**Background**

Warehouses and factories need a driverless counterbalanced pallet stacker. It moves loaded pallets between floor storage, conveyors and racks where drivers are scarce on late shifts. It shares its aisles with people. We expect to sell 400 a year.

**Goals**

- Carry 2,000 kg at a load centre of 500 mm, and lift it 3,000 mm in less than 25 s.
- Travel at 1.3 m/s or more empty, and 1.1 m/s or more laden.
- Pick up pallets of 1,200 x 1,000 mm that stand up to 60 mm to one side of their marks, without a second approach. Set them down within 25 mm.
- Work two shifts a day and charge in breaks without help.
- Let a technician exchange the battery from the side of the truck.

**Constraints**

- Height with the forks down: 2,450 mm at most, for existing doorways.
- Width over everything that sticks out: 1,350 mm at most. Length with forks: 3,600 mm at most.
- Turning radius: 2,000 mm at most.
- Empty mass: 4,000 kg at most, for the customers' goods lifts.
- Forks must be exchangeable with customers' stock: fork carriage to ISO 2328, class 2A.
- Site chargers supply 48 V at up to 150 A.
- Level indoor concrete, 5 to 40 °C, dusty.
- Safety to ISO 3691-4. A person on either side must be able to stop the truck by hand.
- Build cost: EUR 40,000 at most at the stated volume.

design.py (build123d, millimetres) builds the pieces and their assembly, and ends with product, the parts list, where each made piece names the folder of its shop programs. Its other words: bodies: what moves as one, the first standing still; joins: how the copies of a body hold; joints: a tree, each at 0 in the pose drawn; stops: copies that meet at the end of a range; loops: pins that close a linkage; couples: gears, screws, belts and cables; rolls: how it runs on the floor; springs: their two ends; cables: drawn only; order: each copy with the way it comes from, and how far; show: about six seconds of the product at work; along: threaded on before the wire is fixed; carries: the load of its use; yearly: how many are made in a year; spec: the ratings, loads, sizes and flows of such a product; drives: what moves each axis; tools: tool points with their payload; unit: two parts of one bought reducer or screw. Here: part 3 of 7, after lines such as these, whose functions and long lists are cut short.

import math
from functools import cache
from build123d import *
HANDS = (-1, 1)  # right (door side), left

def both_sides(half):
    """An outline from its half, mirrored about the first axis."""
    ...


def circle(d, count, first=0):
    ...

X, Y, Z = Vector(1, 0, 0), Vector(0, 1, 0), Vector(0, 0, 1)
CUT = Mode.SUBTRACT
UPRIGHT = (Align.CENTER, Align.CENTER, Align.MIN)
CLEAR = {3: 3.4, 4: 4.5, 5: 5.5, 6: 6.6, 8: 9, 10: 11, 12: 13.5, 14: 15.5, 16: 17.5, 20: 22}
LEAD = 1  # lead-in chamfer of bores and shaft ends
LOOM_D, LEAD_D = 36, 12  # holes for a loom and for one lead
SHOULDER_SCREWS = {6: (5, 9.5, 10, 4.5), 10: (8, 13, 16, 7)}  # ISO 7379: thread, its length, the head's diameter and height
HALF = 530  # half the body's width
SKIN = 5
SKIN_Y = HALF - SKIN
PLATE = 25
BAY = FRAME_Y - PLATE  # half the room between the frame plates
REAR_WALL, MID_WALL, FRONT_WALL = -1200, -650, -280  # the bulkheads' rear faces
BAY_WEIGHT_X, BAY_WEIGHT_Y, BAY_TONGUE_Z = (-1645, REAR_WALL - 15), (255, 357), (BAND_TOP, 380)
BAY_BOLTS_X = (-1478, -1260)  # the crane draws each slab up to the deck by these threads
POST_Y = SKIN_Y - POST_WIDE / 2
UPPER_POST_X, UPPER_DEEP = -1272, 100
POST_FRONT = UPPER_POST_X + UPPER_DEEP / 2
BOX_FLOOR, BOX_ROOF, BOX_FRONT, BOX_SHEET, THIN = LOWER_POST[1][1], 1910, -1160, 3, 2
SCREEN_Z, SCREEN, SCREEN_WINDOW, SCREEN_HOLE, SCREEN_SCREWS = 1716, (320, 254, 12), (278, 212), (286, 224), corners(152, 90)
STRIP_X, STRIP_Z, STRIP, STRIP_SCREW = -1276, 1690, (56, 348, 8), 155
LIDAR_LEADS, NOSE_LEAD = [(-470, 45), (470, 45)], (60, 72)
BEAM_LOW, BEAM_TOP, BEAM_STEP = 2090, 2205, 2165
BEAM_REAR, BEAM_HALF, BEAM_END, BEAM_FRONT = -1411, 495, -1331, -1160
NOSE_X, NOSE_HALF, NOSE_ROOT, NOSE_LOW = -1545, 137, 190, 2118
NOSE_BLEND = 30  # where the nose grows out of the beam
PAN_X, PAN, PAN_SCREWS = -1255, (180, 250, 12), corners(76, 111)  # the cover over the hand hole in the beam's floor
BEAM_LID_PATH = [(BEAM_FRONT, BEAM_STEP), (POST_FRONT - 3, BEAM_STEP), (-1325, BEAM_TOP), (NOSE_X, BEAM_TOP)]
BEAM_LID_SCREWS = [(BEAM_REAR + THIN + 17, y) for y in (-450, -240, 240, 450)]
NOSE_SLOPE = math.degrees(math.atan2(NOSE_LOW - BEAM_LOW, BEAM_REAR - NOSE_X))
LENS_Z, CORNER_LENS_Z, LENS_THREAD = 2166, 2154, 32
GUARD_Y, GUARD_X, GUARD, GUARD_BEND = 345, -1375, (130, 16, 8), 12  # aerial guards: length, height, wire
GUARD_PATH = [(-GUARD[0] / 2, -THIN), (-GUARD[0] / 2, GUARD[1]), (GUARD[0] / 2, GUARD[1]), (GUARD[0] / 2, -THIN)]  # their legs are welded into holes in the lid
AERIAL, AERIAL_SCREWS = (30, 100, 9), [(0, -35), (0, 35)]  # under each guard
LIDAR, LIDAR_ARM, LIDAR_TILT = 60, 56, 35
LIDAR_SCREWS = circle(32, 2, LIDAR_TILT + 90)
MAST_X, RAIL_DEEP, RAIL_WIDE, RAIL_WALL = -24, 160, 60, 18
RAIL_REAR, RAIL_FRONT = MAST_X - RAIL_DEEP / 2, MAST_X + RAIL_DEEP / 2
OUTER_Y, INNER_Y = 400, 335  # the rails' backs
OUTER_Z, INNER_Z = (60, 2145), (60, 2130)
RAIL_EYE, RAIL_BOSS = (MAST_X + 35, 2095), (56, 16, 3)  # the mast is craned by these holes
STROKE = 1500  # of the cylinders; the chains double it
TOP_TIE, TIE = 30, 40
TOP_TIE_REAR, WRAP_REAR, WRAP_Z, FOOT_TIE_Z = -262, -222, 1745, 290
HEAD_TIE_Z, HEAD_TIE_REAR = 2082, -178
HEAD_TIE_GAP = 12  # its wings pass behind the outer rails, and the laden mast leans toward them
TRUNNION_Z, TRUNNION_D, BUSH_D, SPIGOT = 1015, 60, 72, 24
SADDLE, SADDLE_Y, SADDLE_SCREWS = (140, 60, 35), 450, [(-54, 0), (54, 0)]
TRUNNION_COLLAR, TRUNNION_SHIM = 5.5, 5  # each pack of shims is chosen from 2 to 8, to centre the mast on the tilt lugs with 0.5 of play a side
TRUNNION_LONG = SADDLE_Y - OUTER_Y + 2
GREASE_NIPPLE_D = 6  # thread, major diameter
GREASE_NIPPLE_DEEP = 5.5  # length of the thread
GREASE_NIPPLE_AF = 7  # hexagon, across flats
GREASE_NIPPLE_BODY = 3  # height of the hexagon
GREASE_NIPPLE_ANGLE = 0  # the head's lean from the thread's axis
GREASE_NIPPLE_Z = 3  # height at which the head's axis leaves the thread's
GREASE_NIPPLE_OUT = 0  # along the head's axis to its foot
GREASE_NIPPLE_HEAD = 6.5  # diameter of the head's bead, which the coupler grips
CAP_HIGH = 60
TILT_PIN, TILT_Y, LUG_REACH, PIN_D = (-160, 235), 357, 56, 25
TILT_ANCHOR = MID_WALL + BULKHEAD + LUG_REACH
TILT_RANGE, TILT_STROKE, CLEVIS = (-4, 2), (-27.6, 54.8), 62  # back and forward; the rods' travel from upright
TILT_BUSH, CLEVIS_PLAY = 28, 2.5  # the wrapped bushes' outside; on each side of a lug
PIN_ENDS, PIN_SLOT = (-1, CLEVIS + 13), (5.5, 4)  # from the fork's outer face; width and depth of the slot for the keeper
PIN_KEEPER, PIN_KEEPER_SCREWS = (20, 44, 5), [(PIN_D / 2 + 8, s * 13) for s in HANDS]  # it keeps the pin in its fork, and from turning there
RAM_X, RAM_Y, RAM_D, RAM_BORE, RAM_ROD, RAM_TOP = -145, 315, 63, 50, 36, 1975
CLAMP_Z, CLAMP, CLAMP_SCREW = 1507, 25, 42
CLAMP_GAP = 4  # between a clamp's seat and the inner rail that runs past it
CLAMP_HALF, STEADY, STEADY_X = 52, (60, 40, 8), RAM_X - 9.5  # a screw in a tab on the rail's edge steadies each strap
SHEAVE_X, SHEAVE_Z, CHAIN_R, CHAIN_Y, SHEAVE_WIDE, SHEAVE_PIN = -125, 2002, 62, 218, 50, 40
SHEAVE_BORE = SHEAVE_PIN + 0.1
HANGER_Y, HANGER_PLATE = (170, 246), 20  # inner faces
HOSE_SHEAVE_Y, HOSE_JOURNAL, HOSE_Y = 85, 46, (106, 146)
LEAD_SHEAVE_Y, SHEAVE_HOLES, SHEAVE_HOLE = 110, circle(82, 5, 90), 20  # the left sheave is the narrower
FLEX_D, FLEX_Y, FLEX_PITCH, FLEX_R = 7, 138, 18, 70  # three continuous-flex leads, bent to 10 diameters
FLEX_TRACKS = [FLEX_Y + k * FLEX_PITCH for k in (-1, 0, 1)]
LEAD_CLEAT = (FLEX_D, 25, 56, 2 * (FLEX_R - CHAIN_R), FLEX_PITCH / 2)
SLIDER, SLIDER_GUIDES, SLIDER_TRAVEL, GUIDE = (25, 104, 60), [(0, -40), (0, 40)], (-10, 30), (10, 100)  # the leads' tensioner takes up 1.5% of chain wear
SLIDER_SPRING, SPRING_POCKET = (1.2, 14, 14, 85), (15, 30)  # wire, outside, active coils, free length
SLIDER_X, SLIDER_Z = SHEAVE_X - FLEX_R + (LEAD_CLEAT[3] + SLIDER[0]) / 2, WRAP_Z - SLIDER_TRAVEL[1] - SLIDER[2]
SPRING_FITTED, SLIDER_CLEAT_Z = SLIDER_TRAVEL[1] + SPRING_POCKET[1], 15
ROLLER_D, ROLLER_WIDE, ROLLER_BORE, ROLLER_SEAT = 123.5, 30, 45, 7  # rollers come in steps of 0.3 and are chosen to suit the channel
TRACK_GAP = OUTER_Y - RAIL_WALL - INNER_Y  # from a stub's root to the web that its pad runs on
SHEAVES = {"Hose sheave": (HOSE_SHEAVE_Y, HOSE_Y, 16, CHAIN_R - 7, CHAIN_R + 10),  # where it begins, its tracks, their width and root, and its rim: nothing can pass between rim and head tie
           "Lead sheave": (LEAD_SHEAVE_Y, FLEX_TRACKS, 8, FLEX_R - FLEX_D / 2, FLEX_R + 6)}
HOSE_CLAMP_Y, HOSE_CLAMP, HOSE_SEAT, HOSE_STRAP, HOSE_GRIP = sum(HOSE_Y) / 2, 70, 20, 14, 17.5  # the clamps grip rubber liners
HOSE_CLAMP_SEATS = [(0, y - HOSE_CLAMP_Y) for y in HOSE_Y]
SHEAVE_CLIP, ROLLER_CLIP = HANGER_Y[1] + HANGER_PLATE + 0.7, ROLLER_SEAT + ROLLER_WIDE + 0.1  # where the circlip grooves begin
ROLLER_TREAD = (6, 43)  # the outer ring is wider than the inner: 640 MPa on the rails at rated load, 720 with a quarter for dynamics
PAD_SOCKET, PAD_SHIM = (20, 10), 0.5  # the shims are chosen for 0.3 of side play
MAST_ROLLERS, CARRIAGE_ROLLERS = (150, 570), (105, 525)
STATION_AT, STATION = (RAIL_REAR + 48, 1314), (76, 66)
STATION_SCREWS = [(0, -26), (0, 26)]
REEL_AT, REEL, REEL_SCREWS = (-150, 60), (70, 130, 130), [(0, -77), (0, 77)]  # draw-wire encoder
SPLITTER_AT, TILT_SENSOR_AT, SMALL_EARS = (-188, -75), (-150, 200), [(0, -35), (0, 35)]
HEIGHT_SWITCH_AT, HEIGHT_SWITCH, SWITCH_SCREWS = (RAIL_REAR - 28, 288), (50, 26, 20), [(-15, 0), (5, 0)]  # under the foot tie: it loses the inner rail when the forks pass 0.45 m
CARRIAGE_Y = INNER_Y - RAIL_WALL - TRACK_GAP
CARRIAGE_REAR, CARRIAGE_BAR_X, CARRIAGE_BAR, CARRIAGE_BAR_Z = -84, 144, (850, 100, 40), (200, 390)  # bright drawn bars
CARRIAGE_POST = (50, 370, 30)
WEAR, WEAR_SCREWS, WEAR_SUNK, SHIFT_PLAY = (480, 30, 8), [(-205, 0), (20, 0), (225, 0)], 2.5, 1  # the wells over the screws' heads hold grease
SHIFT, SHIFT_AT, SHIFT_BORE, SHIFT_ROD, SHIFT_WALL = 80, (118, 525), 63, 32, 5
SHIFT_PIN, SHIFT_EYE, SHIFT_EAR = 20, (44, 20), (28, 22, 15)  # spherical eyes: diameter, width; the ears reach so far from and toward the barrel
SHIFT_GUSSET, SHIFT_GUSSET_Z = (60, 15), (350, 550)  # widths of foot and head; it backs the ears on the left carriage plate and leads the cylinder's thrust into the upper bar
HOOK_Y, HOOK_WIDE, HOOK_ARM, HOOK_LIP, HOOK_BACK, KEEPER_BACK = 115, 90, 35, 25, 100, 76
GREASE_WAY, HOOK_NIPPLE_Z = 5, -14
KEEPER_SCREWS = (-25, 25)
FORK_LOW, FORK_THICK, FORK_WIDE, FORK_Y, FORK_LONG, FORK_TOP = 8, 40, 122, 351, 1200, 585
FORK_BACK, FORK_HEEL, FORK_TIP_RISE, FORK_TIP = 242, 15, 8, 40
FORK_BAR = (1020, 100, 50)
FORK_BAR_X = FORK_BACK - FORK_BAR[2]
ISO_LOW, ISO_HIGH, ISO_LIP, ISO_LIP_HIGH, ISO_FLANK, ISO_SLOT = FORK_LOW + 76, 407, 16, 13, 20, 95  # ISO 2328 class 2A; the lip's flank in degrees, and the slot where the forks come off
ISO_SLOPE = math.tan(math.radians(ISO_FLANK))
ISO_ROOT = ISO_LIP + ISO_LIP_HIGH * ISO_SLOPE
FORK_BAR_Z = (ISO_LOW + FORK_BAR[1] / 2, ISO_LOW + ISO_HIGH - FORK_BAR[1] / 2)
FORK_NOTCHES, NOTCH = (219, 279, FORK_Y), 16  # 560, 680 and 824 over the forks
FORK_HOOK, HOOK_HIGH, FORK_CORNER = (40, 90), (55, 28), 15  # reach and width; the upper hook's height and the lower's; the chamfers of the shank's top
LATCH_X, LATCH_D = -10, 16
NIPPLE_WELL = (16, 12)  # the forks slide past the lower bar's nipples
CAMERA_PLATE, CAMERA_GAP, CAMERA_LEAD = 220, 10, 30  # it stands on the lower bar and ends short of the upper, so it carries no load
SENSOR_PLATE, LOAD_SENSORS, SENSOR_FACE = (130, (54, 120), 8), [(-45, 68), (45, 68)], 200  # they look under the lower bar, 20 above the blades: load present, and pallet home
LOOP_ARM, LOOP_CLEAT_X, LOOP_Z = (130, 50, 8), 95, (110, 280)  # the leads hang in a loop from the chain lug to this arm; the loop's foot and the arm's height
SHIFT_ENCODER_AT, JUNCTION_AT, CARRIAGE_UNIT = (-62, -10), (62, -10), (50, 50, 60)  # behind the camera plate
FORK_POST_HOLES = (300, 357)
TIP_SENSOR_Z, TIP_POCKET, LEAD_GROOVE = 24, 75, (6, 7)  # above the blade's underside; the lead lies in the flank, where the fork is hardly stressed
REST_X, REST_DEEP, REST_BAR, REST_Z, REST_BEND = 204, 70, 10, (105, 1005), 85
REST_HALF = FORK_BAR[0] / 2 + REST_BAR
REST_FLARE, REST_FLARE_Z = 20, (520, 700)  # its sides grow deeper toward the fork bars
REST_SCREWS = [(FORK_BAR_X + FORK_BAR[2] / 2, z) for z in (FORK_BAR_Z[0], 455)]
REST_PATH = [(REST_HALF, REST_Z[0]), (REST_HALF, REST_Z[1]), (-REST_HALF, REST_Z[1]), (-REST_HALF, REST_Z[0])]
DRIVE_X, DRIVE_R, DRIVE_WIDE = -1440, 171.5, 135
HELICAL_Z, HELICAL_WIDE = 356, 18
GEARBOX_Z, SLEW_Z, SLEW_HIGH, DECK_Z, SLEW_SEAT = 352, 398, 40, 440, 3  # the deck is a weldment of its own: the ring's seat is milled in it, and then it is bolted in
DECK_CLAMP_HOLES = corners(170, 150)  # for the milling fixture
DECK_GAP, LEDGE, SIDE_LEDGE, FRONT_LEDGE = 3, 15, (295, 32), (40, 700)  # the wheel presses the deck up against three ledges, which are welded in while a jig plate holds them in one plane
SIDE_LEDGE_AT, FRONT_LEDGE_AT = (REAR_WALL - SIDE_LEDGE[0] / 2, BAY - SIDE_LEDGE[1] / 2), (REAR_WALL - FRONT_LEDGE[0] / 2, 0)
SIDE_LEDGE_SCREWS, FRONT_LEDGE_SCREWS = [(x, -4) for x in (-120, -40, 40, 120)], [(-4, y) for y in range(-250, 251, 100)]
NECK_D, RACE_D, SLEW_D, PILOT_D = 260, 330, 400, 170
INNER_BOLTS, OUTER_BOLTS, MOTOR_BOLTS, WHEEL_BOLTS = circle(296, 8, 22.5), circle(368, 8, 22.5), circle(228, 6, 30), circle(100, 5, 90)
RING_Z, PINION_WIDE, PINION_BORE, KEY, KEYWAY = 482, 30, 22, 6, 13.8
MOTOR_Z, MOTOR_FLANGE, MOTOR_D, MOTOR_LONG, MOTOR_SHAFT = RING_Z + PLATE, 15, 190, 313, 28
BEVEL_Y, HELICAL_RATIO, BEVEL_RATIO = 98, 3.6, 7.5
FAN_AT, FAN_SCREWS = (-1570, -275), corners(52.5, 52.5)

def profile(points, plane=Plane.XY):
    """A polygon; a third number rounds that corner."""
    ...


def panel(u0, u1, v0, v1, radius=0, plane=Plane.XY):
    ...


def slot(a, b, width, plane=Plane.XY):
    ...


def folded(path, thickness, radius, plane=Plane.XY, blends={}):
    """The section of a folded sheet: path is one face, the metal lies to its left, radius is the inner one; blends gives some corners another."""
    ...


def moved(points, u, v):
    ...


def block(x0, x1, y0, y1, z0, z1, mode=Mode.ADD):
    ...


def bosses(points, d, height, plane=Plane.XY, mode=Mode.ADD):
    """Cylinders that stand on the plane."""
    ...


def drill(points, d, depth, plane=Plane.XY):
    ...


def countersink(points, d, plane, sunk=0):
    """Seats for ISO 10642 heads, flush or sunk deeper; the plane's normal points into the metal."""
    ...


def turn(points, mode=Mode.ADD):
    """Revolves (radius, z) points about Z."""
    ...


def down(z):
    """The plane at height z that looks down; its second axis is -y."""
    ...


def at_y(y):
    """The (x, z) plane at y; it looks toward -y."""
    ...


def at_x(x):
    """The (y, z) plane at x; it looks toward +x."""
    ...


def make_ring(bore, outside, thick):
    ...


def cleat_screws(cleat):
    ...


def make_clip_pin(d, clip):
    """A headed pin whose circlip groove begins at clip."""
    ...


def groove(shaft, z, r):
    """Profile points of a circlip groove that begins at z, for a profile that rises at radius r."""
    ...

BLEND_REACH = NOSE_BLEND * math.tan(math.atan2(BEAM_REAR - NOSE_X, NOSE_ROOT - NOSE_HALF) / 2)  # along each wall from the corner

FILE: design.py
def make_beam_floor():
    gap = THIN + 0.2
    half = [(BEAM_REAR + gap, BEAM_HALF - gap, 3), (BEAM_END - 7, SKIN_Y - 0.2), (POST_FRONT - gap, SKIN_Y - 0.2), (POST_FRONT - gap, 440 - 1.2), (BEAM_FRONT - gap, 380 - 1.2)]
    with BuildPart() as floor:
        extrude(profile(both_sides(half)), BOX_SHEET)
        drill([(UPPER_POST_X, s * POST_Y) for s in HANDS], LOOM_D, BOX_SHEET)
        extrude(panel(PAN_X - 55, PAN_X + 55, -90, 90, 15), BOX_SHEET, mode=CUT)  # hand hole
        drill(moved(PAN_SCREWS, PAN_X, 0), 4, BOX_SHEET)
    return floor.part


def make_beam_pan():
    deep, wide, high = PAN
    with BuildPart() as pan:
        for half, reach, plane in ((deep / 2, wide / 2, Plane.XZ), (wide / 2, deep / 2, Plane.YZ)):
            extrude(folded([(-half, high), (-half, 0), (half, 0), (half, high)], THIN, THIN, plane), reach - 2.5 * THIN, both=True)
        drill(PAN_SCREWS, CLEAR[4], THIN)
    return pan.part


def make_nose_floor():
    """x runs from the beam up the nose."""
    length = (BEAM_REAR - NOSE_X - 1) / math.cos(math.radians(NOSE_SLOPE))
    with BuildPart() as floor:
        extrude(profile(both_sides([(0, NOSE_ROOT - 1.6), (length, NOSE_HALF - 1.2, 4)])), BOX_SHEET)
        block(0, BLEND_REACH, -NOSE_ROOT - 6, NOSE_ROOT + 6, 0, BOX_SHEET)
        drill([(NOSE_BLEND + THIN, s * (NOSE_ROOT + BLEND_REACH)) for s in HANDS], 2 * (NOSE_BLEND + THIN + 0.5), BOX_SHEET)
        drill([NOSE_LEAD], LEAD_D, BOX_SHEET)
    return floor.part


def make_beam_lid():
    outline = both_sides([(NOSE_X, NOSE_HALF, 4), (BEAM_REAR, NOSE_ROOT, NOSE_BLEND), (BEAM_REAR, BEAM_HALF, 4), (BEAM_END - 12, SKIN_Y - 0.5), (POST_FRONT + 2, SKIN_Y - 0.5), (POST_FRONT + 2, 440), (BEAM_FRONT, 380, 4)])
    with BuildPart() as lid:
        extrude(folded(BEAM_LID_PATH, THIN, THIN, at_y(0)), HALF, both=True)
        extrude(profile(outline, Plane.XY.offset(BEAM_LOW)), 200, mode=Mode.INTERSECT)
        drill(BEAM_LID_SCREWS, CLEAR[5], THIN, down(BEAM_TOP))
        drill([(GUARD_X, s * GUARD_Y + v * GUARD[0] / 2) for s in HANDS for v in HANDS], GUARD[2] + 0.2, THIN, down(BEAM_TOP))
        drill([(GUARD_X, s * GUARD_Y) for s in HANDS], LEAD_D, THIN, down(BEAM_TOP))
        drill([(GUARD_X, s * GUARD_Y + y) for s in HANDS for _, y in AERIAL_SCREWS], CLEAR[4], THIN, down(BEAM_TOP))
    return lid.part


def make_aerial():
    wide, long, high = AERIAL
    with BuildPart() as aerial:
        extrude(slot((0, (wide - long) / 2), (0, (long - wide) / 2), wide), high)
        fillet(aerial.faces().sort_by(Axis.Z)[-1].edges(), 4)
        drill(AERIAL_SCREWS, 4, high - 2)  # brass inserts
    return aerial.part


def make_aerial_guard():
    length, _, wire = GUARD
    with BuildPart() as guard:
        with BuildLine(Plane.YZ):
            FilletPolyline(*GUARD_PATH, radius=GUARD_BEND)
        with BuildSketch(Plane.XY.offset(-THIN)), Locations((0, -length / 2)):
            Circle(wire / 2)
        sweep()
    return guard.part


def make_lidar_arm():
    with BuildPart() as arm:
        extrude(panel(-LIDAR_ARM, 0, -22, 22), SKIN)
        bosses([(0, 0)], 60, SKIN)
        drill(LIDAR_SCREWS, CLEAR[5], SKIN)
    return arm.part


def make_lidar():
    """It looks along x."""
    half = LIDAR / 2
    with BuildPart() as lidar:
        extrude(panel(-half, half, -half, half, 12, at_x(-half)), LIDAR + 8)
        for z in (-half, half - 12):
            drill(circle(32, 2, 90), 5, 12, Plane.XY.offset(z))
    return lidar.part


def make_lidar_window():
    with BuildPart() as window:
        extrude(panel(-27, 27, -27, 27, 10, at_x(LIDAR / 2 + 8)), 8)
        fillet(window.faces().sort_by(Axis.X)[-1].edges(), 5)
    return window.part


def make_camera_bezel():
    with BuildPart() as bezel:
        turn([(0, -14), (LENS_THREAD / 2, -14), (LENS_THREAD / 2, 0), (27, 0), (27, 6), (22, 13), (17, 13), (17, 8), (0, 8)])
    return bezel.part


def make_camera_lens():
    with BuildPart() as lens:
        turn([(0, 8), (16.9, 8), (16.9, 11), (11, 15.5, 20), (0, 17)])
    return lens.part


def make_camera_body():
    with BuildPart() as body:
        turn([(LENS_THREAD / 2, -THIN), (21, -THIN), (21, -42), (7, -42), (7, -52), (0, -52), (0, -16), (LENS_THREAD / 2, -16)])
    return body.part


def make_screen():
    wide, high, thick = SCREEN
    with BuildPart() as screen:
        extrude(panel(-wide / 2, wide / 2, -high / 2, high / 2, 6), thick)
        chamfer(screen.faces().sort_by(Axis.Z)[-1].edges(), 2)
        block(1 - SCREEN_HOLE[0] / 2, SCREEN_HOLE[0] / 2 - 1, 1 - SCREEN_HOLE[1] / 2, SCREEN_HOLE[1] / 2 - 1, -40, 0)
        extrude(panel(*[s * side / 2 for side in SCREEN_WINDOW for s in HANDS], 0, Plane.XY.offset(thick - 2)), 2, mode=CUT)
        drill(SCREEN_SCREWS, 4, 9)
    return screen.part


def make_light_strip():
    wide, high, thick = STRIP
    with BuildPart() as strip:
        extrude(slot((0, (wide - high) / 2), (0, (high - wide) / 2), wide), thick)
        fillet(strip.faces().sort_by(Axis.Z)[-1].edges(), 3)
        drill([(0, s * STRIP_SCREW) for s in HANDS], CLEAR[4], thick)
        drill([(0, s * STRIP_SCREW) for s in HANDS], 9, 3, down(thick))
        bosses([(0, 0)], LEAD_D - 1, SKIN + 10, down(0))  # its lead's gland
    return strip.part


def make_button_bezel():
    with BuildPart() as bezel:
        turn([(0, -16), (11, -16), (11, 0), (16, 0), (16, 8), (14, 11), (12, 11), (12, 6), (0, 6)])
    return bezel.part


def make_button_cap():
    with BuildPart() as cap:
        turn([(0, 6), (12, 6), (12, 13, 2), (0, 13)])
    return cap.part


def make_switch_key():
    with BuildPart() as key:
        turn([(0, 6), (12, 6), (12, 12), (0, 12)])
        block(-1.2, 1.2, -4, 4, 12, 22)
        bosses([(0, 32)], 24, 2.4, at_x(-1.2))
    return key.part


@cache
def make_contact_block(sheet):
    """The fixing ring with the contacts, behind a panel of that thickness."""
    with BuildPart() as contacts:
        bosses([(0, 0)], 29, 14, down(-sheet))
        block(-15, 15, -19, 19, -47, -sheet - 12)
        drill([(0, 0)], 22, 17 - sheet, down(-sheet))
    return contacts.part


def make_stop_head():
    with BuildPart() as head:
        turn([(0, 6), (12, 6), (12, 19), (20, 21), (20, 35, 4), (0, 38)])
    return head.part


# ---------------------------------------------------------------- mast


def rail_section():
    """The back lies on y = 0 and the flanges point to -y."""
    half = RAIL_DEEP / 2
    return profile([(-half, 0), (half, 0), (half, -RAIL_WIDE), (half - RAIL_WALL, -RAIL_WIDE), (half - RAIL_WALL, -RAIL_WALL), (RAIL_WALL - half, -RAIL_WALL), (RAIL_WALL - half, -RAIL_WIDE), (-half, -RAIL_WIDE)])


def make_outer_rail(hand):
    with BuildPart() as rail:
        extrude(rail_section(), OUTER_Z[1] - OUTER_Z[0])
        drill([(0, TRUNNION_Z - OUTER_Z[0])], SPIGOT, RAIL_WALL, at_y(0))
        drill([(hand * (RAIL_EYE[0] - MAST_X), RAIL_EYE[1] - OUTER_Z[0])], RAIL_BOSS[1], RAIL_WALL, at_y(0))
        drill([(hand * (STATION_AT[0] - MAST_X + u), STATION_AT[1] - OUTER_Z[0] + v) for u, v in STATION_SCREWS], 5, RAIL_WALL, at_y(0))
    return rail.part


def make_rail_boss():
    outside, bore, thick = RAIL_BOSS
    with BuildPart() as boss:
        bosses([(0, 0)], outside, thick)
        drill([(0, 0)], bore, thick)
    return boss.part


def make_inner_rail():
    with BuildPart() as rail:
        extrude(rail_section(), INNER_Z[1] - INNER_Z[0])
        drill([(0, z - INNER_Z[0]) for z in MAST_ROLLERS], SPIGOT, RAIL_WALL, at_y(0))
    return rail.part


def make_top_tie():
    web = OUTER_Y - RAIL_WALL  # the rollers pass inside it
    with BuildPart() as tie:
        extrude(profile(both_sides([(TOP_TIE_REAR, OUTER_Y, 80), (RAIL_FRONT, OUTER_Y), (RAIL_FRONT, web + 2), (RAIL_REAR + 8, web + 2, 5), (RAIL_REAR - 8, 366, 5), (-205, 366, 30)])), TOP_TIE)
    return tie.part


def make_wrap_tie():
    with BuildPart() as tie:
        extrude(profile(both_sides([(WRAP_REAR, 375, 10), (-190, OUTER_Y, 10), (RAIL_REAR, OUTER_Y), (RAIL_REAR, 370), (-192, 370, 30), (-192, RAM_Y - 35, 10), (-160, RAM_Y - 55, 10)])), TIE)
        drill([(SHEAVE_X - CHAIN_R, s * CHAIN_Y) for s in HANDS], CLEAR[16], TIE)
        drill([(SHEAVE_X - CHAIN_R, -y) for y in HOSE_Y], 22, TIE)
        drill([(SHEAVE_X - FLEX_R, y) for y in FLEX_TRACKS], 2 * FLEX_D, TIE)
        drill(moved(SLIDER_GUIDES, SLIDER_X, FLEX_Y), SHOULDER_SCREWS[GUIDE[0]][0], 20)
    return tie.part


def make_foot_tie():
    flange = OUTER_Y - RAIL_WIDE
    with BuildPart() as tie:
        extrude(profile(both_sides([(-215, 360, 15), (-180, OUTER_Y, 15), (RAIL_REAR, OUTER_Y), (RAIL_REAR, flange + 2), (RAIL_REAR - 8, flange - 6)])), TIE)
        drill([(RAM_X, s * RAM_Y) for s in HANDS], CLEAR[12], TIE)
        drill([(at[0] + u, at[1] + v) for at, ears in ((REEL_AT, REEL_SCREWS), (SPLITTER_AT, SMALL_EARS), (TILT_SENSOR_AT, SMALL_EARS)) for u, v in ears], 6, 20, Plane.XY.offset(TIE - 20))
        drill(moved(SWITCH_SCREWS, *HEIGHT_SWITCH_AT), 5, 16)
    return tie.part


def make_head_tie():
    with BuildPart() as tie:
        extrude(profile(both_sides([(HEAD_TIE_REAR, 360, 30), (RAIL_REAR - HEAD_TIE_GAP, 360, 10), (RAIL_REAR - HEAD_TIE_GAP, INNER_Y + 4), (RAIL_REAR, INNER_Y - 2)])), TIE)
        drill([(RAM_X, s * RAM_Y) for s in HANDS], CLEAR[16], TIE)
    return tie.part


def make_sheave_hanger():
    top = HEAD_TIE_Z - SHEAVE_Z
    with BuildPart() as hanger:
        extrude(profile([(-36, 0), (36, 0), (RAIL_REAR - SHEAVE_X - 2, top), (HEAD_TIE_REAR - SHEAVE_X + 8, top)]), HANGER_PLATE)
        bosses([(0, 0)], 72, HANGER_PLATE)
        drill([(0, 0)], SHEAVE_BORE, HANGER_PLATE)
    return hanger.part


def make_sheave_pin(start):
    """z runs outward from under its head, which stands at start from the truck's middle."""
    grip, r, journal, shoulder = SHEAVE_CLIP - start, SHEAVE_PIN / 2 - 0.01, HOSE_JOURNAL / 2, HANGER_Y[0] - start
    with BuildPart() as pin:
        turn([(0, -6), (journal + 4, -6), (journal + 5, -5), (journal + 5, 0), (journal, 0), (journal, shoulder - 0.5), (journal - 0.5, shoulder), (r, shoulder),
              *groove(SHEAVE_PIN, grip, r), (r, grip + 5), (r - LEAD, grip + 5 + LEAD), (0, grip + 5 + LEAD)])
    return pin.part


def make_chain_sheave():
    with BuildPart() as sheave:
        turn([(30, 2), (CHAIN_R + 6, 2), (CHAIN_R + 6, 7), (CHAIN_R - 8, 9), (CHAIN_R - 8, SHEAVE_WIDE - 9), (CHAIN_R + 6, SHEAVE_WIDE - 7), (CHAIN_R + 6, SHEAVE_WIDE - 2), (30, SHEAVE_WIDE - 2)])
    return sheave.part


def make_sheave_race():
    wide = HANGER_Y[1] - HANGER_Y[0] - HANGER_PLATE - 0.6
    with BuildPart() as race:
        turn([(SHEAVE_PIN / 2, 0), (29.97, 0), (29.97, wide), (SHEAVE_PIN / 2, wide)])
    return race.part


def sheave_grooves(name):
    start, tracks, wide, *_ = SHEAVES[name]
    return [(y - start - 0.5 - wide / 2, y - start - 0.5 + wide / 2) for y in tracks]


def sheave_blank(name):
    """It has 0.5 of play at each face."""
    start, _, _, root, rim = SHEAVES[name]
    r, wide = HOSE_JOURNAL / 2 + 0.15, HANGER_Y[0] - start - 1
    with BuildPart() as sheave:
        turn([(r + LEAD, 0), (rim - LEAD, 0), (rim, LEAD), *[point for near, far in sheave_grooves(name) for point in ((rim, near), (root, near), (root, far), (rim, far))],
              (rim, wide - LEAD), (rim - LEAD, wide), (r + LEAD, wide), (r, wide - LEAD), (r, LEAD)])
    return sheave.part


def make_sheave(name):
    with BuildPart() as sheave:
        add(sheave_blank(name))
        drill(SHEAVE_HOLES, SHEAVE_HOLE, HANGER_Y[0] - SHEAVES[name][0])
    return sheave.part


def make_lead_slider():
    """The leads' cleat is screwed to its rear face; two springs in its pockets press it down from the wrap tie."""
    deep, _, high = SLIDER
    with BuildPart() as slider:
        Box(*SLIDER, align=UPRIGHT)
        drill(SLIDER_GUIDES, GUIDE[0] + 0.2, high)
        drill(SLIDER_GUIDES, *SPRING_POCKET, down(high))
        drill([(y, SLIDER_CLEAT_Z) for _, y in cleat_screws(LEAD_CLEAT)], 5, deep, at_x(-deep / 2))
    return slider.part


def make_slider_spring():
    wire, outside, *_ = SLIDER_SPRING
    return make_ring(outside - 2 * wire, outside, SPRING_FITTED)

def make_hose_clamp(seat):
    """Half of a clamp for two hoses, whose joint face is x = 0. The seat is welded under the wrap tie, the strap is screwed on."""
    deep = HOSE_SEAT if seat else HOSE_STRAP
    with BuildPart() as half:
        extrude(profile([(0, -HOSE_CLAMP / 2), (deep, -HOSE_CLAMP / 2, 6), (deep, HOSE_CLAMP / 2, 6), (0, HOSE_CLAMP / 2)]), PLATE)
        drill(HOSE_CLAMP_SEATS, HOSE_GRIP, PLATE)
        drill([(0, PLATE / 2)], 8 if seat else CLEAR[8], deep, at_x(0))
    return half.part


def make_chain_anchor(stud):
    """z = 0 lies on the plate that it is bolted through."""
    with BuildPart() as anchor:
        bosses([(0, 0)], 16, stud + 35, Plane.XY.offset(-stud))
        extrude(panel(-12, 12, -15, 15, 3, Plane.XY.offset(35)), 55)
        for y in (-8, 0, 8):
            block(-12, 12, y - 2, y + 2, 62, 90, CUT)
        bosses([(0, 78)], 7.9, 34, at_y(17))
    return anchor.part


def spigot(collar, high):
    """Profile points of a stub's foot: the spigot in the plate, and the collar that is welded round."""
    r = SPIGOT / 2 - 0.05
    return [(0, -15), (r - LEAD, -15), (r, -15 + LEAD), (r, 0), (collar / 2, 0), (collar / 2, high)]


def trunnion_blank():
    r, end = TRUNNION_D / 2 - 0.1, TRUNNION_LONG
    with BuildPart() as trunnion:
        turn([*spigot(80, TRUNNION_COLLAR), (r, TRUNNION_COLLAR), (r, end - 2), (r - 2, end), (0, end)])
    return trunnion.part


def make_trunnion():
    """Grease goes in at its end and comes out on the unloaded side of the bush."""
    with BuildPart() as trunnion:
        add(trunnion_blank())
        drill([(0, 0)], GREASE_NIPPLE_D, 30, down(TRUNNION_LONG))
        drill([(0, TRUNNION_LONG - 22)], 4, TRUNNION_D / 2, at_x(-TRUNNION_D / 2))
    return trunnion.part


def make_grease_nipple_nipple():
    lean = math.radians(GREASE_NIPPLE_ANGLE)
    along = (math.sin(lean), 0, math.cos(lean))
    with BuildPart() as nipple:
        Cylinder(GREASE_NIPPLE_D / 2, GREASE_NIPPLE_DEEP, align=(Align.CENTER, Align.CENTER, Align.MAX))
        chamfer(nipple.edges().group_by(Axis.Z)[0], 0.6)
        with BuildSketch():
            RegularPolygon(GREASE_NIPPLE_AF / 2, 6, major_radius=False, rotation=30)  # a flat faces +x
        extrude(amount=GREASE_NIPPLE_BODY)
        with BuildSketch(Plane(origin=(0, 0, GREASE_NIPPLE_Z), x_dir=(along[2], 0, -along[0]), z_dir=(0, -1, 0))):  # half the head
            f = GREASE_NIPPLE_OUT
            Polygon((0, 0), (3, 0), (3, f), (2.45, f + 1.4), (2.45, f + 2.8), (GREASE_NIPPLE_HEAD / 2, f + 3.8), (GREASE_NIPPLE_HEAD / 2, f + 4.9), (1.6, f + 7.5), (0, f + 7.5), align=None)
        revolve(axis=Axis((0, 0, GREASE_NIPPLE_Z), along))
        with Locations(Plane(origin=(0, 0, GREASE_NIPPLE_Z), x_dir=(along[2], 0, -along[0]), z_dir=along).offset(GREASE_NIPPLE_OUT + 7.5)):
            Cylinder(1, 1, mode=Mode.SUBTRACT)
            with Locations((0, 0, -0.9)):
                Sphere(0.9)  # the ball that closes it
        with Locations((0, 0, -GREASE_NIPPLE_DEEP)):
            Cylinder(1.25, GREASE_NIPPLE_DEEP + GREASE_NIPPLE_Z, align=(Align.CENTER, Align.CENTER, Align.MIN), mode=Mode.SUBTRACT)
    return nipple.part


def make_trunnion_bush():
    """z = 0 is the seat of its flange."""
    r, out = TRUNNION_D / 2, BUSH_D / 2
    with BuildPart() as bush:
        turn([(r + LEAD, -4), (out + 6, -4), (out + 6, 0), (out, 0), (out, SADDLE[2] - LEAD), (out - LEAD, SADDLE[2]), (r + LEAD, SADDLE[2]), (r, SADDLE[2] - LEAD), (r, LEAD - 4)])
    return bush.part


def make_trunnion_saddle():
    """The joint face is z = 0, the bore runs along y."""
    long, high, wide = SADDLE
    with BuildPart() as saddle:
        Box(long, wide, high, align=UPRIGHT)
        drill([(0, 0)], BUSH_D, wide, at_y(wide / 2))
        drill(SADDLE_SCREWS, 12, 32)
    return saddle.part


def cap_outline():
    half = SADDLE[0] / 2
    return profile([(-half, 0), (half, 0), (half, CAP_HIGH, 5), (-half, CAP_HIGH, 5)])


def make_trunnion_cap():
    """The joint face is y = 0."""
    wide = SADDLE[2]
    with BuildPart() as cap:
        extrude(cap_outline(), wide, dir=Z)
        drill([(0, 0)], BUSH_D, wide)
        drill([(u, wide / 2) for u, _ in SADDLE_SCREWS], CLEAR[12], CAP_HIGH, at_y(CAP_HIGH))
    return cap.part


def make_tilt_lug():
    with BuildPart() as lug:
        extrude(profile([(0, -30), (LUG_REACH, -45), (LUG_REACH, 45), (0, 30)]), PLATE)
        bosses([(0, 0)], 60, PLATE)
        drill([(0, 0)], TILT_BUSH, PLATE)
    return lug.part


def make_tilt_bush():
    r, out = PIN_D / 2, TILT_BUSH / 2
    with BuildPart() as bush:
        turn([(r + 0.3, 0), (out - 0.4, 0), (out, LEAD), (out, PLATE - LEAD), (out - 0.4, PLATE), (r + 0.3, PLATE), (r, PLATE - 0.3), (r, 0.3)])
    return bush.part


def tilt_pin_blank():
    r, (low, top) = PIN_D / 2 - 0.04, PIN_ENDS
    with BuildPart() as pin:
        turn([(0, low), (r - LEAD, low), (r, low + LEAD), (r, top - LEAD), (r - LEAD, top), (0, top)])
    return pin.part


def make_tilt_pin():
    """z runs inward from the fork's outer face. The slot faces the cylinder's middle; grease comes out at right angles to the load."""
    (wide, deep), top = PIN_SLOT, PIN_ENDS[1]
    with BuildPart() as pin:
        add(tilt_pin_blank())
        block(PIN_D / 2 - deep, PIN_D, -PIN_D, PIN_D, CLEVIS, CLEVIS + wide, CUT)
        grease_way([(0, 0)], top - CLEVIS / 2 + 5, down(top))
        drill([(0, CLEVIS / 2)], 3, PIN_D / 2, at_y(PIN_D / 2))
    return pin.part


def make_pin_keeper():
    """The pin's axis is the origin."""
    (wide, long, thick), edge = PIN_KEEPER, PIN_D / 2 - PIN_SLOT[1] + 0.2
    with BuildPart() as keeper:
        extrude(panel(edge, edge + wide, -long / 2, long / 2, 2), thick)
        drill(PIN_KEEPER_SCREWS, CLEAR[6], thick)
    return keeper.part


def clevis(x, way):
    """A fork round the pin at x, whose stem goes off in way."""
    extrude(profile([(x - way * 24, -24, 23), (x + way * 50, -24), (x + way * 50, 24), (x - way * 24, 24, 23)], at_y(CLEVIS / 2)), CLEVIS)
    block(x - way * 30, x + way * 34, -PLATE / 2 - CLEVIS_PLAY, PLATE / 2 + CLEVIS_PLAY, -30, 30, CUT)
    drill([(x, 0)], PIN_D, CLEVIS, at_y(CLEVIS / 2))
    drill(keeper_holes(x, way), 6, CLEVIS, at_y(CLEVIS / 2))  # in both cheeks, so that one cylinder serves both sides


def keeper_holes(x, way):
    return [(x + way * u, v) for u, v in PIN_KEEPER_SCREWS]


TILT_LONG, TILT_PISTON = TILT_PIN[0] - TILT_ANCHOR, (150, 190)


def make_tilt_cylinder():
    with BuildPart() as barrel:
        clevis(0, 1)
        bosses([(0, 0)], 60, 260, at_x(50))
        bosses([(105, 0), (255, 0)], 24, 42)  # G3/8 ports
        drill([(0, 0)], 50, TILT_PISTON[1] - TILT_PISTON[0] + TILT_STROKE[1] - TILT_STROKE[0], at_x(TILT_PISTON[0] + TILT_STROKE[0]))
        drill([(0, 0)], 28.1, 200, at_x(TILT_PISTON[0]))
    return barrel.part


def make_tilt_rod():
    with BuildPart() as rod:
        clevis(TILT_LONG, -1)
        bosses([(0, 0)], 28, TILT_LONG - 50 - TILT_PISTON[0], at_x(TILT_PISTON[0]))
        bosses([(0, 0)], 49.9, TILT_PISTON[1] - TILT_PISTON[0], at_x(TILT_PISTON[0]))
    return rod.part


RAM_FOOT = FOOT_TIE_Z + TIE


def make_lift_cylinder():
    top, r = RAM_TOP - RAM_FOOT, RAM_D / 2
    with BuildPart() as barrel:
        turn([(6, 0), (r, 0), (r, top - 44), (r + 4, top - 44), (r + 4, top - 4), (r, top), (RAM_ROD / 2 + 0.05, top), (RAM_ROD / 2 + 0.05, 70 + STROKE), (RAM_BORE / 2, 70 + STROKE), (RAM_BORE / 2, 30), (0, 30), (0, 24), (6, 24)])
        block(-r - 13, -r + 4, -13, 13, 8, 40)  # its hose-burst valve, with a G3/8 port to either side
        bosses([(0, top - 30)], 16, 16, at_x(-r - 14))  # bleed screw
        bosses([(0, top - 30)], 8, 8, at_x(-r - 20))
    return barrel.part


def make_lift_rod():
    top = HEAD_TIE_Z - RAM_FOOT
    with BuildPart() as rod:
        turn([(0, 30), (RAM_BORE / 2 - 0.05, 30), (RAM_BORE / 2 - 0.05, 70), (RAM_ROD / 2, 70), (RAM_ROD / 2, top), (8, top), (8, top - 35), (0, top - 35)])
    return rod.part


def make_clamp_seat():
    """The half that is welded to the rail; x points to the rail, y outward."""
    rail, flange = RAIL_REAR - RAM_X, OUTER_Y - RAIL_WIDE - RAM_Y
    with BuildPart() as seat:
        extrude(profile([(1, -CLAMP_HALF), (rail - CLAMP_GAP, -CLAMP_HALF, 4), (rail - CLAMP_GAP, flange - 2), (rail, flange + 2), (rail, CLAMP_HALF), (1, CLAMP_HALF)]), CLAMP)
        drill([(0, 0)], RAM_D, CLAMP)
        drill([(s * CLAMP_SCREW, CLAMP / 2) for s in HANDS], 8, 24, at_x(1))
    return seat.part


def make_clamp_strap():
    with BuildPart() as strap:
        extrude(panel(-18, -1, -CLAMP_HALF, CLAMP_HALF), CLAMP)
        bosses([(0, 0)], RAM_D + 16, CLAMP)
        block(-1, 60, -60, 60, 0, CLAMP, CUT)
        block(-60, -18, -60, -CLAMP_SCREW + 7, 0, CLAMP, CUT)
        block(-60, -18, CLAMP_SCREW - 7, 60, 0, CLAMP, CUT)
        drill([(0, 0)], RAM_D, CLAMP)
        drill([(s * CLAMP_SCREW, CLAMP / 2) for s in HANDS], CLEAR[8], 20, at_x(-20))
    return strap.part


def make_steady_tab():
    """x = 0 lies on the rail."""
    long, high, thick = STEADY
    with BuildPart() as tab:
        extrude(profile([(0, -high / 2), (0, high / 2), (-long, high / 2, 5), (-long, -high / 2, 5)]), thick)
        drill([(STEADY_X - RAIL_REAR, 0)], 8, thick)
    return tab.part


def make_roller_stub():
    r, end, socket, deep = ROLLER_BORE / 2 - 0.01, TRACK_GAP - 5, PAD_SOCKET[0] / 2, PAD_SOCKET[1]
    with BuildPart() as stub:
        turn([*spigot(60, ROLLER_SEAT), (r, ROLLER_SEAT), *groove(ROLLER_BORE, ROLLER_CLIP, r), (r, end - LEAD), (r - LEAD, end), (socket + 0.5, end), (socket, end - 0.5), (socket, end - deep), (0, end - deep)])
    return stub.part


def make_thrust_pad():
    r = PAD_SOCKET[0] / 2 + 0.04
    with BuildPart() as pad:
        turn([(0, -8), (r - 0.7, -8), (r, -7), (r, 0), (19, 0), (19, 2.7), (17.5, 4.2), (0, 4.2)])
    return pad.part


def make_pad_shim():
    with BuildPart() as shim:
        turn([(PAD_SOCKET[0] / 2 + 0.1, 0), (14, 0), (14, PAD_SHIM), (PAD_SOCKET[0] / 2 + 0.1, PAD_SHIM)])
    return shim.part


def make_roller():
    near, far = (z - ROLLER_SEAT for z in ROLLER_TREAD)
    with BuildPart() as roller:
        turn([(36, near), (ROLLER_D / 2, near, 3), (ROLLER_D / 2, far, 3), (36, far)])
    return roller.part


def make_roller_race():
    with BuildPart() as race:
        turn([(ROLLER_BORE / 2 + LEAD, 0), (35.97, 0), (35.97, ROLLER_WIDE), (ROLLER_BORE / 2, ROLLER_WIDE), (ROLLER_BORE / 2, LEAD)])
    return race.part


def make_stop_station():
    side, high = STATION
    with BuildPart() as box:
        extrude(panel(-side / 2, side / 2, -side / 2, side / 2, 5), high)
        bosses([(0, 0)], 30, high + 6)
        drill(STATION_SCREWS, CLEAR[5], high)
        drill(STATION_SCREWS, 10, high, Plane.XY.offset(8))
    return box.part


def make_height_switch():
    """Its face looks along x."""
    with BuildPart() as switch:
        Box(*HEIGHT_SWITCH, align=UPRIGHT)
        fillet(switch.edges().filter_by(Axis.X), 2)
        bosses([(0, HEIGHT_SWITCH[2] / 2)], 12, 12, at_x(-HEIGHT_SWITCH[0] / 2 - 12))
        drill(SWITCH_SCREWS, CLEAR[5], HEIGHT_SWITCH[2])
    return switch.part


# ---------------------------------------------------------------- carriage, side shifter, forks and backrest


def make_carriage_plate():
    with BuildPart() as plate:
        extrude(profile([(CARRIAGE_REAR, 62, 20), (40, 62, 30), (CARRIAGE_BAR_X, 150), (CARRIAGE_BAR_X, 585, 30), (CARRIAGE_REAR, 585, 20)]), PLATE)
        drill([(MAST_X, z) for z in CARRIAGE_ROLLERS], SPIGOT, PLATE)
    return plate.part


def make_carriage_bar(upper):
    """z = 0 is its rear face; the wear strips are screwed to it."""
    long, high, thick = CARRIAGE_BAR
    with BuildPart() as bar:
        Box(long, high, thick, align=UPRIGHT)
        drill([(u, (high - WEAR[1]) / 2 * (1 if upper else -1)) for u, _ in WEAR_SCREWS], 6, thick)
        if upper:
            drill([(-u, thick / 2) for u, _ in WEAR_SCREWS], 6, 24, at_y(high / 2))
    return bar.part


def make_wear_strip():
    with BuildPart() as strip:
        Box(*WEAR, align=UPRIGHT)
        drill(WEAR_SCREWS, CLEAR[6], WEAR[2])
        countersink(WEAR_SCREWS, 6, down(WEAR[2]), WEAR_SUNK)
    return strip.part


def make_chain_lug(hand):
    """The chain's anchor is the origin. The right arm is the seat of the hoses' clamp, the left one carries the leads' cleat."""
    root = CARRIAGE_Y - PLATE - CHAIN_Y
    clamp, long = (HOSE_CLAMP_Y - CHAIN_Y, HOSE_CLAMP) if hand < 0 else (FLEX_Y - CHAIN_Y, LEAD_CLEAT[2])
    with BuildPart() as lug:
        extrude(profile([(-HOSE_SEAT, root), (-HOSE_SEAT, clamp - long / 2, 6), (0, clamp - long / 2), (0, -40, 10), (32, -24, 10), (50, root)]), PLATE)
        drill([(0, 0)], CLEAR[16], PLATE)
        if hand < 0:
            drill(moved(HOSE_CLAMP_SEATS, 0, clamp), HOSE_GRIP, PLATE)
            drill([(clamp, PLATE / 2)], 8, HOSE_SEAT, at_x(-HOSE_SEAT))
        else:
            drill([(clamp + v, PLATE / 2) for _, v in cleat_screws(LEAD_CLEAT)], 5, HOSE_SEAT, at_x(-HOSE_SEAT))
    return lug.part


HOOK_Z = CARRIAGE_BAR_Z[1] + CARRIAGE_BAR[1] / 2 + WEAR[2]
KEEPER_Z = CARRIAGE_BAR_Z[0] - CARRIAGE_BAR[1] / 2 - SHIFT_PLAY
TOP_STRIP_X, LOW_STRIP_Z = CARRIAGE_BAR_X + CARRIAGE_BAR[2] / 2, CARRIAGE_BAR_Z[0] - (CARRIAGE_BAR[1] - WEAR[1]) / 2


def make_shifter_hook(keeper):
    """x = 0 lies on the fork bar, z = 0 on the carriage bar's edge. The lower pair, the keepers, is screwed on; the upper is greased over both its strips."""
    back, throat = KEEPER_BACK if keeper else HOOK_BACK, FORK_BAR_X - CARRIAGE_BAR_X + SHIFT_PLAY + (0 if keeper else WEAR[2])
    with BuildPart() as hook:
        block(-back, 0, -HOOK_WIDE / 2, HOOK_WIDE / 2, -HOOK_LIP, HOOK_ARM)
        block(-throat, 0, -HOOK_WIDE / 2, HOOK_WIDE / 2, -HOOK_LIP, 0, CUT)
        if keeper:
            drill([(y, HOOK_ARM / 2) for y in KEEPER_SCREWS], CLEAR[12], back, at_x(-back))
        else:
            grease_way([(TOP_STRIP_X - FORK_BAR_X, 0)], HOOK_ARM, down(HOOK_ARM))
            grease_way([(0, HOOK_NIPPLE_Z)], back - throat, at_x(-back))
    return hook.part


def grease_way(points, depth, plane):
    """Tapped for a nipple at its mouth."""
    drill(points, GREASE_WAY, depth, plane)
    drill(points, GREASE_NIPPLE_D, 10, plane)


SHIFT_PINS_Y = (CARRIAGE_Y - PLATE - SHIFT_EAR[0], SHIFT_EAR[0] - HOOK_Y - HOOK_WIDE / 2)  # at the left carriage plate, and on the right hook
SHIFT_GRIP = SHIFT_EYE[1] + 1 + 2 * SHIFT_EAR[2]
SHIFT_CLIP = SHIFT_GRIP + 0.3
SHIFT_LONG, SHIFT_BARREL, SHIFT_PISTON = SHIFT_PINS_Y[0] - SHIFT_PINS_Y[1], (24, 245), (36, 60)  # the piston as it stands when drawn in
SHIFT_PORTS = (SHIFT_BARREL[0] + 14, SHIFT_BARREL[1] - 20)


def make_shift_ear():
    """Its pin is the origin, and the barrel lies toward -x. One pair is welded on by its foot, the other by its back."""
    (back, front, thick), foot = SHIFT_EAR, HOOK_Z + HOOK_ARM - SHIFT_AT[1]
    with BuildPart() as ear:
        extrude(profile([(back, foot), (back, 24), (-front, 24, 18), (-front, foot)]), thick)
        drill([(0, 0)], SHIFT_PIN, thick)
    return ear.part


def make_shift_gusset():
    """x = 0 lies on the outer face of the left carriage plate. Its foot laps the rear face of the upper bar, and is welded all round."""
    (foot, head), (low, high) = SHIFT_GUSSET, SHIFT_GUSSET_Z
    with BuildPart() as gusset:
        extrude(profile([(0, low), (foot, low, 15), (foot, HOOK_Z), (head, high), (0, high)]), PLATE)
    return gusset.part


def make_shift_pin():
    return make_clip_pin(SHIFT_PIN, SHIFT_CLIP)


def shift_eye(z, stem):
    d, wide = SHIFT_EYE
    bosses([(0, z)], d, wide, at_x(-wide / 2))
    block(-wide / 2, wide / 2, -12, 12, z, stem)
    drill([(0, z)], SHIFT_PIN, wide, at_x(-wide / 2))


def make_shift_cylinder():
    bore, rod, (base, gland), stop = SHIFT_BORE / 2, SHIFT_ROD / 2 + 0.05, SHIFT_BARREL, SHIFT_PISTON[1] + 2 * SHIFT
    with BuildPart() as barrel:
        turn([(0, base), (bore + SHIFT_WALL, base), (bore + SHIFT_WALL, gland), (rod, gland), (rod, stop), (bore, stop), (bore, SHIFT_PISTON[0]), (0, SHIFT_PISTON[0])])
        bosses([(0, z) for z in SHIFT_PORTS], 20, 16, at_x(-bore - 17))  # G1/4 ports
        shift_eye(0, base)
    return barrel.part


def make_shift_rod():
    piston, r, end = SHIFT_BORE / 2 - 0.05, SHIFT_ROD / 2, SHIFT_LONG - SHIFT_BARREL[0]
    with BuildPart() as rod:
        turn([(0, SHIFT_PISTON[0] + SHIFT), (piston, SHIFT_PISTON[0] + SHIFT), (piston, SHIFT_PISTON[1] + SHIFT), (r, SHIFT_PISTON[1] + SHIFT), (r, end), (0, end)])
        shift_eye(SHIFT_LONG, end)
    return rod.part


def make_fork_bar(upper):
    """ISO 2328 class 2: the lip is on +y, at the front face. z = 0 is the rear face."""
    long, high, thick = FORK_BAR
    top, seat = high / 2, high / 2 - ISO_LIP_HIGH
    with BuildPart() as bar:
        extrude(profile([(-top, 0), (seat, 0), (seat, thick - ISO_ROOT), (top, thick - ISO_LIP), (top, thick), (-top, thick)], at_x(-long / 2)), long)
        for x in (-long / 2, long / 2 - 35):
            drill([(REST_SCREWS[upper][1] - FORK_BAR_Z[upper], thick / 2)], 12, 35, at_x(x))
        if upper:
            for y in (s * y for s in HANDS for y in FORK_NOTCHES):
                block(y - NOTCH / 2, y + NOTCH / 2, seat, top, 0, thick, CUT)
        else:
            nipples = [(s * HOOK_Y, LOW_STRIP_Z - FORK_BAR_Z[0]) for s in HANDS]
            block(-ISO_SLOT / 2, ISO_SLOT / 2, seat, top, 0, thick, CUT)
            drill([(s * HOOK_Y + y, FORK_BAR_Z[0] - KEEPER_Z + HOOK_ARM / 2) for s in HANDS for y in KEEPER_SCREWS], 12, 34)
            drill(nipples, *NIPPLE_WELL, down(thick))
            grease_way(nipples, thick - NIPPLE_WELL[1], down(thick - NIPPLE_WELL[1]))
    return bar.part


FORK_GAP = FORK_BAR_Z[1] - FORK_BAR_Z[0] - FORK_BAR[1]


def make_fork_post():
    with BuildPart() as post:
        Box(CARRIAGE_POST[0], FORK_GAP, CARRIAGE_POST[2], align=UPRIGHT)
        drill([(0, z - sum(FORK_BAR_Z) / 2) for z in FORK_POST_HOLES], 14, CARRIAGE_POST[2])
    return post.part


CARRIAGE_UNIT_SCREWS = [(u + ear, v) for u, v in (SHIFT_ENCODER_AT, JUNCTION_AT) for _, ear in SMALL_EARS]


def make_camera_plate():
    with BuildPart() as plate:
        extrude(panel(-CAMERA_PLATE / 2, CAMERA_PLATE / 2, -FORK_GAP / 2, FORK_GAP / 2 - CAMERA_GAP), 8)
        drill([(s * 65, 0) for s in HANDS], 5, 8)
        drill(CARRIAGE_UNIT_SCREWS, 6, 8)
        drill([(0, CAMERA_LEAD)], 20, 8)
    return plate.part


def make_sensor_plate():
    wide, heights, thick = SENSOR_PLATE
    with BuildPart() as plate:
        extrude(panel(-wide / 2, wide / 2, *heights, 8), thick)
        drill(LOAD_SENSORS, 12, thick)
    return plate.part


def make_loop_arm():
    """Welded behind the camera plate, at x = 0."""
    long, high, thick = LOOP_ARM
    with BuildPart() as arm:
        block(-long, 0, -high / 2, high / 2, 0, thick)
        drill([(LOOP_CLEAT_X - FORK_BAR_X + v, 0) for _, v in cleat_screws(LEAD_CLEAT)], 5, thick)
    return arm.part


FORK_END, FORK_SEAT = FORK_LONG + FORK_THICK, ISO_LOW + ISO_HIGH - FORK_LOW  # the tip and the upper hook's seat


def make_fork():
    """A sensor fork with the hooks of ISO 2328 class 2A. The heel's outer corner is the origin."""
    half, t, (wide, deep), z = FORK_WIDE / 2, FORK_THICK, LEAD_GROOVE, TIP_SENSOR_Z
    section = [(-half, t, 2), (-half, 0, 2), (half, 0, 2), (half, z - wide / 2), (half - deep, z - wide / 2), (half - deep, z + wide / 2), (half, z + wide / 2), (half, t, 2)]
    (back, across), top, corner = FORK_HOOK, FORK_TOP - FORK_LOW, FORK_CORNER
    with BuildPart() as fork:
        with BuildLine(Plane.XZ) as heel:
            FilletPolyline((FORK_END, 0), (0, 0), (0, top), radius=t + FORK_HEEL)
        sweep(profile(section, at_x(FORK_END)), heel.wire())
        extrude(profile([(FORK_END - 500, 0), (FORK_END, 0), (FORK_END, FORK_TIP_RISE)], at_y(half)), FORK_WIDE, mode=CUT)
        extrude(panel(FORK_END - FORK_TIP, FORK_END + 1, -half - 1, half + 1) - panel(0, FORK_END, -half, half, FORK_TIP), t, mode=CUT)
        for s in HANDS:
            extrude(profile([(s * half, top), (s * (half - corner), top), (s * half, top - corner)], at_x(0)), t, mode=CUT)
        for seat, way, high in ((FORK_SEAT, 1, HOOK_HIGH[0]), (ISO_LOW - 0.8 - FORK_LOW, -1, HOOK_HIGH[1])):
            throat, toe = ISO_LIP + 0.3, ISO_LIP_HIGH - 1
            extrude(profile([(0, seat), (-throat, seat), (-throat - toe * ISO_SLOPE, seat - way * toe), (-back, seat - way * toe), (-back, seat + way * 15, 5), (2 * LATCH_X - 4, seat + way * high, 3),
                             (0, seat + way * high)], at_y(across / 2)), across)
        drill([(LATCH_X, 0)], LATCH_D, HOOK_HIGH[0] + ISO_LIP_HIGH, Plane.XY.offset(FORK_SEAT - ISO_LIP_HIGH))
        drill([(0, z)], 12, TIP_POCKET, at_x(FORK_END - TIP_POCKET))  # for the sensor and its plug
        drill([(FORK_END - TIP_POCKET + 8, z)], 10, half, at_y(half))
    return fork.part


def make_fork_latch():
    r, high, knob = LATCH_D / 2, HOOK_HIGH[0], FORK_TOP - FORK_LOW - FORK_SEAT
    with BuildPart() as pin:
        turn([(0, -11), (r - 1.7, -11), (r - 0.3, -9), (r - 0.3, 0), (r, 0), (r, high), (9.5, high), (9.5, knob - 10), (5, knob - 10), (5, knob + 1), (16, knob + 5), (16, knob + 14, 3), (0, knob + 14)])
    return pin.part


def make_backrest():
    with BuildPart() as frame:
        extrude(folded(REST_PATH, REST_BAR, REST_BEND, at_x(REST_X)), REST_DEEP)
        for y in (REST_HALF, REST_BAR - REST_HALF):
            extrude(profile([(REST_X, REST_Z[0]), (REST_X, REST_FLARE_Z[1]), (REST_X - REST_FLARE, REST_FLARE_Z[0]), (REST_X - REST_FLARE, REST_Z[0])], at_y(y)), REST_BAR)
        drill(REST_SCREWS, CLEAR[12], 2 * REST_HALF, at_y(REST_HALF))
    return frame.part


# ---------------------------------------------------------------- drive and steering; their z axis is the steering axis


BAY_BOLTS = [(x, s * y) for s in HANDS for y in BAY_WEIGHT_Y for x in BAY_BOLTS_X]
DECK_SCREWS = [(x, s * y) for s in HANDS for x, y in moved(SIDE_LEDGE_SCREWS, *SIDE_LEDGE_AT)] + moved(FRONT_LEDGE_SCREWS, *FRONT_LEDGE_AT)


def make_drive_plate():
    with BuildPart() as plate:
        extrude(profile(both_sides([(-1646, 345, 20), (-1560, BAY - DECK_GAP, 20), (REAR_WALL - DECK_GAP, BAY - DECK_GAP, 12)])), PLATE)
        drill([(DRIVE_X, 0)], RACE_D + 6, PLATE)
        drill([(DRIVE_X, 0)], SLEW_D, SLEW_SEAT)
        drill(moved(OUTER_BOLTS, DRIVE_X, 0), CLEAR[12], PLATE)
        drill(BAY_BOLTS, CLEAR[20], PLATE)
        drill(DECK_SCREWS, 12, PLATE)
        drill(moved(DECK_CLAMP_HOLES, DRIVE_X, 0), CLEAR[8], PLATE)
        drill([FAN_AT], 112, PLATE)
        drill(moved(FAN_SCREWS, *FAN_AT), 4, 14, Plane.XY.offset(PLATE - 14))
    return plate.part


def make_ledge(long, wide, screws):
    with BuildPart() as ledge:
        Box(long, wide, LEDGE, align=UPRIGHT)
        drill(screws, CLEAR[14], LEDGE)  # a size over, for the chassis' tolerance
    return ledge.part


def make_slewing_outer_ring():
    r, pilot = RACE_D / 2, SLEW_D / 2 - 0.04
    with BuildPart() as ring:
        turn([(r + 0.05, 0), (pilot - LEAD, 0), (pilot, LEAD), (pilot, SLEW_HIGH - LEAD), (pilot - LEAD, SLEW_HIGH), (r + 0.05, SLEW_HIGH), (r + 0.05, 24.5), (r + 7.05, 17.5), (r + 0.05, 10.5)])
        drill(OUTER_BOLTS, 12, SLEW_HIGH)
    return ring.part


def make_slewing_inner_ring():
    r = RACE_D / 2
    with BuildPart() as ring:
        turn([(NECK_D / 2 + LEAD, 0), (r, 0), (r, 15.5), (r + 7, 22.5), (r, 29.5), (r, SLEW_HIGH), (NECK_D / 2, SLEW_HIGH), (NECK_D / 2, LEAD)])
        drill(INNER_BOLTS, CLEAR[10], SLEW_HIGH)
    return ring.part


@cache
def make_gearbox_pinion(play=0):
    """The helical pinion, whose sleeve takes the motor's shaft."""
    with BuildPart() as pinion:
        bosses([(0, 0)], 42 + 2 * play, RING_Z - HELICAL_Z + 2 * play, Plane.XY.offset(HELICAL_Z - play))
        if not play:
            drill([(0, 0)], MOTOR_SHAFT, 42, down(RING_Z))
    return pinion.part


@cache
def make_gearbox_layshaft(play=0):
    """The helical wheel on the bevel pinion's shaft."""
    with BuildPart() as shaft:
        bosses([(0, BEVEL_Y)], 153 + 2 * play, HELICAL_WIDE + 2 * play, Plane.XY.offset(HELICAL_Z - play))
        bosses([(0, BEVEL_Y)], 28 + 2 * play, 125 + play, Plane.XY.offset(245 - play))
    return shaft.part
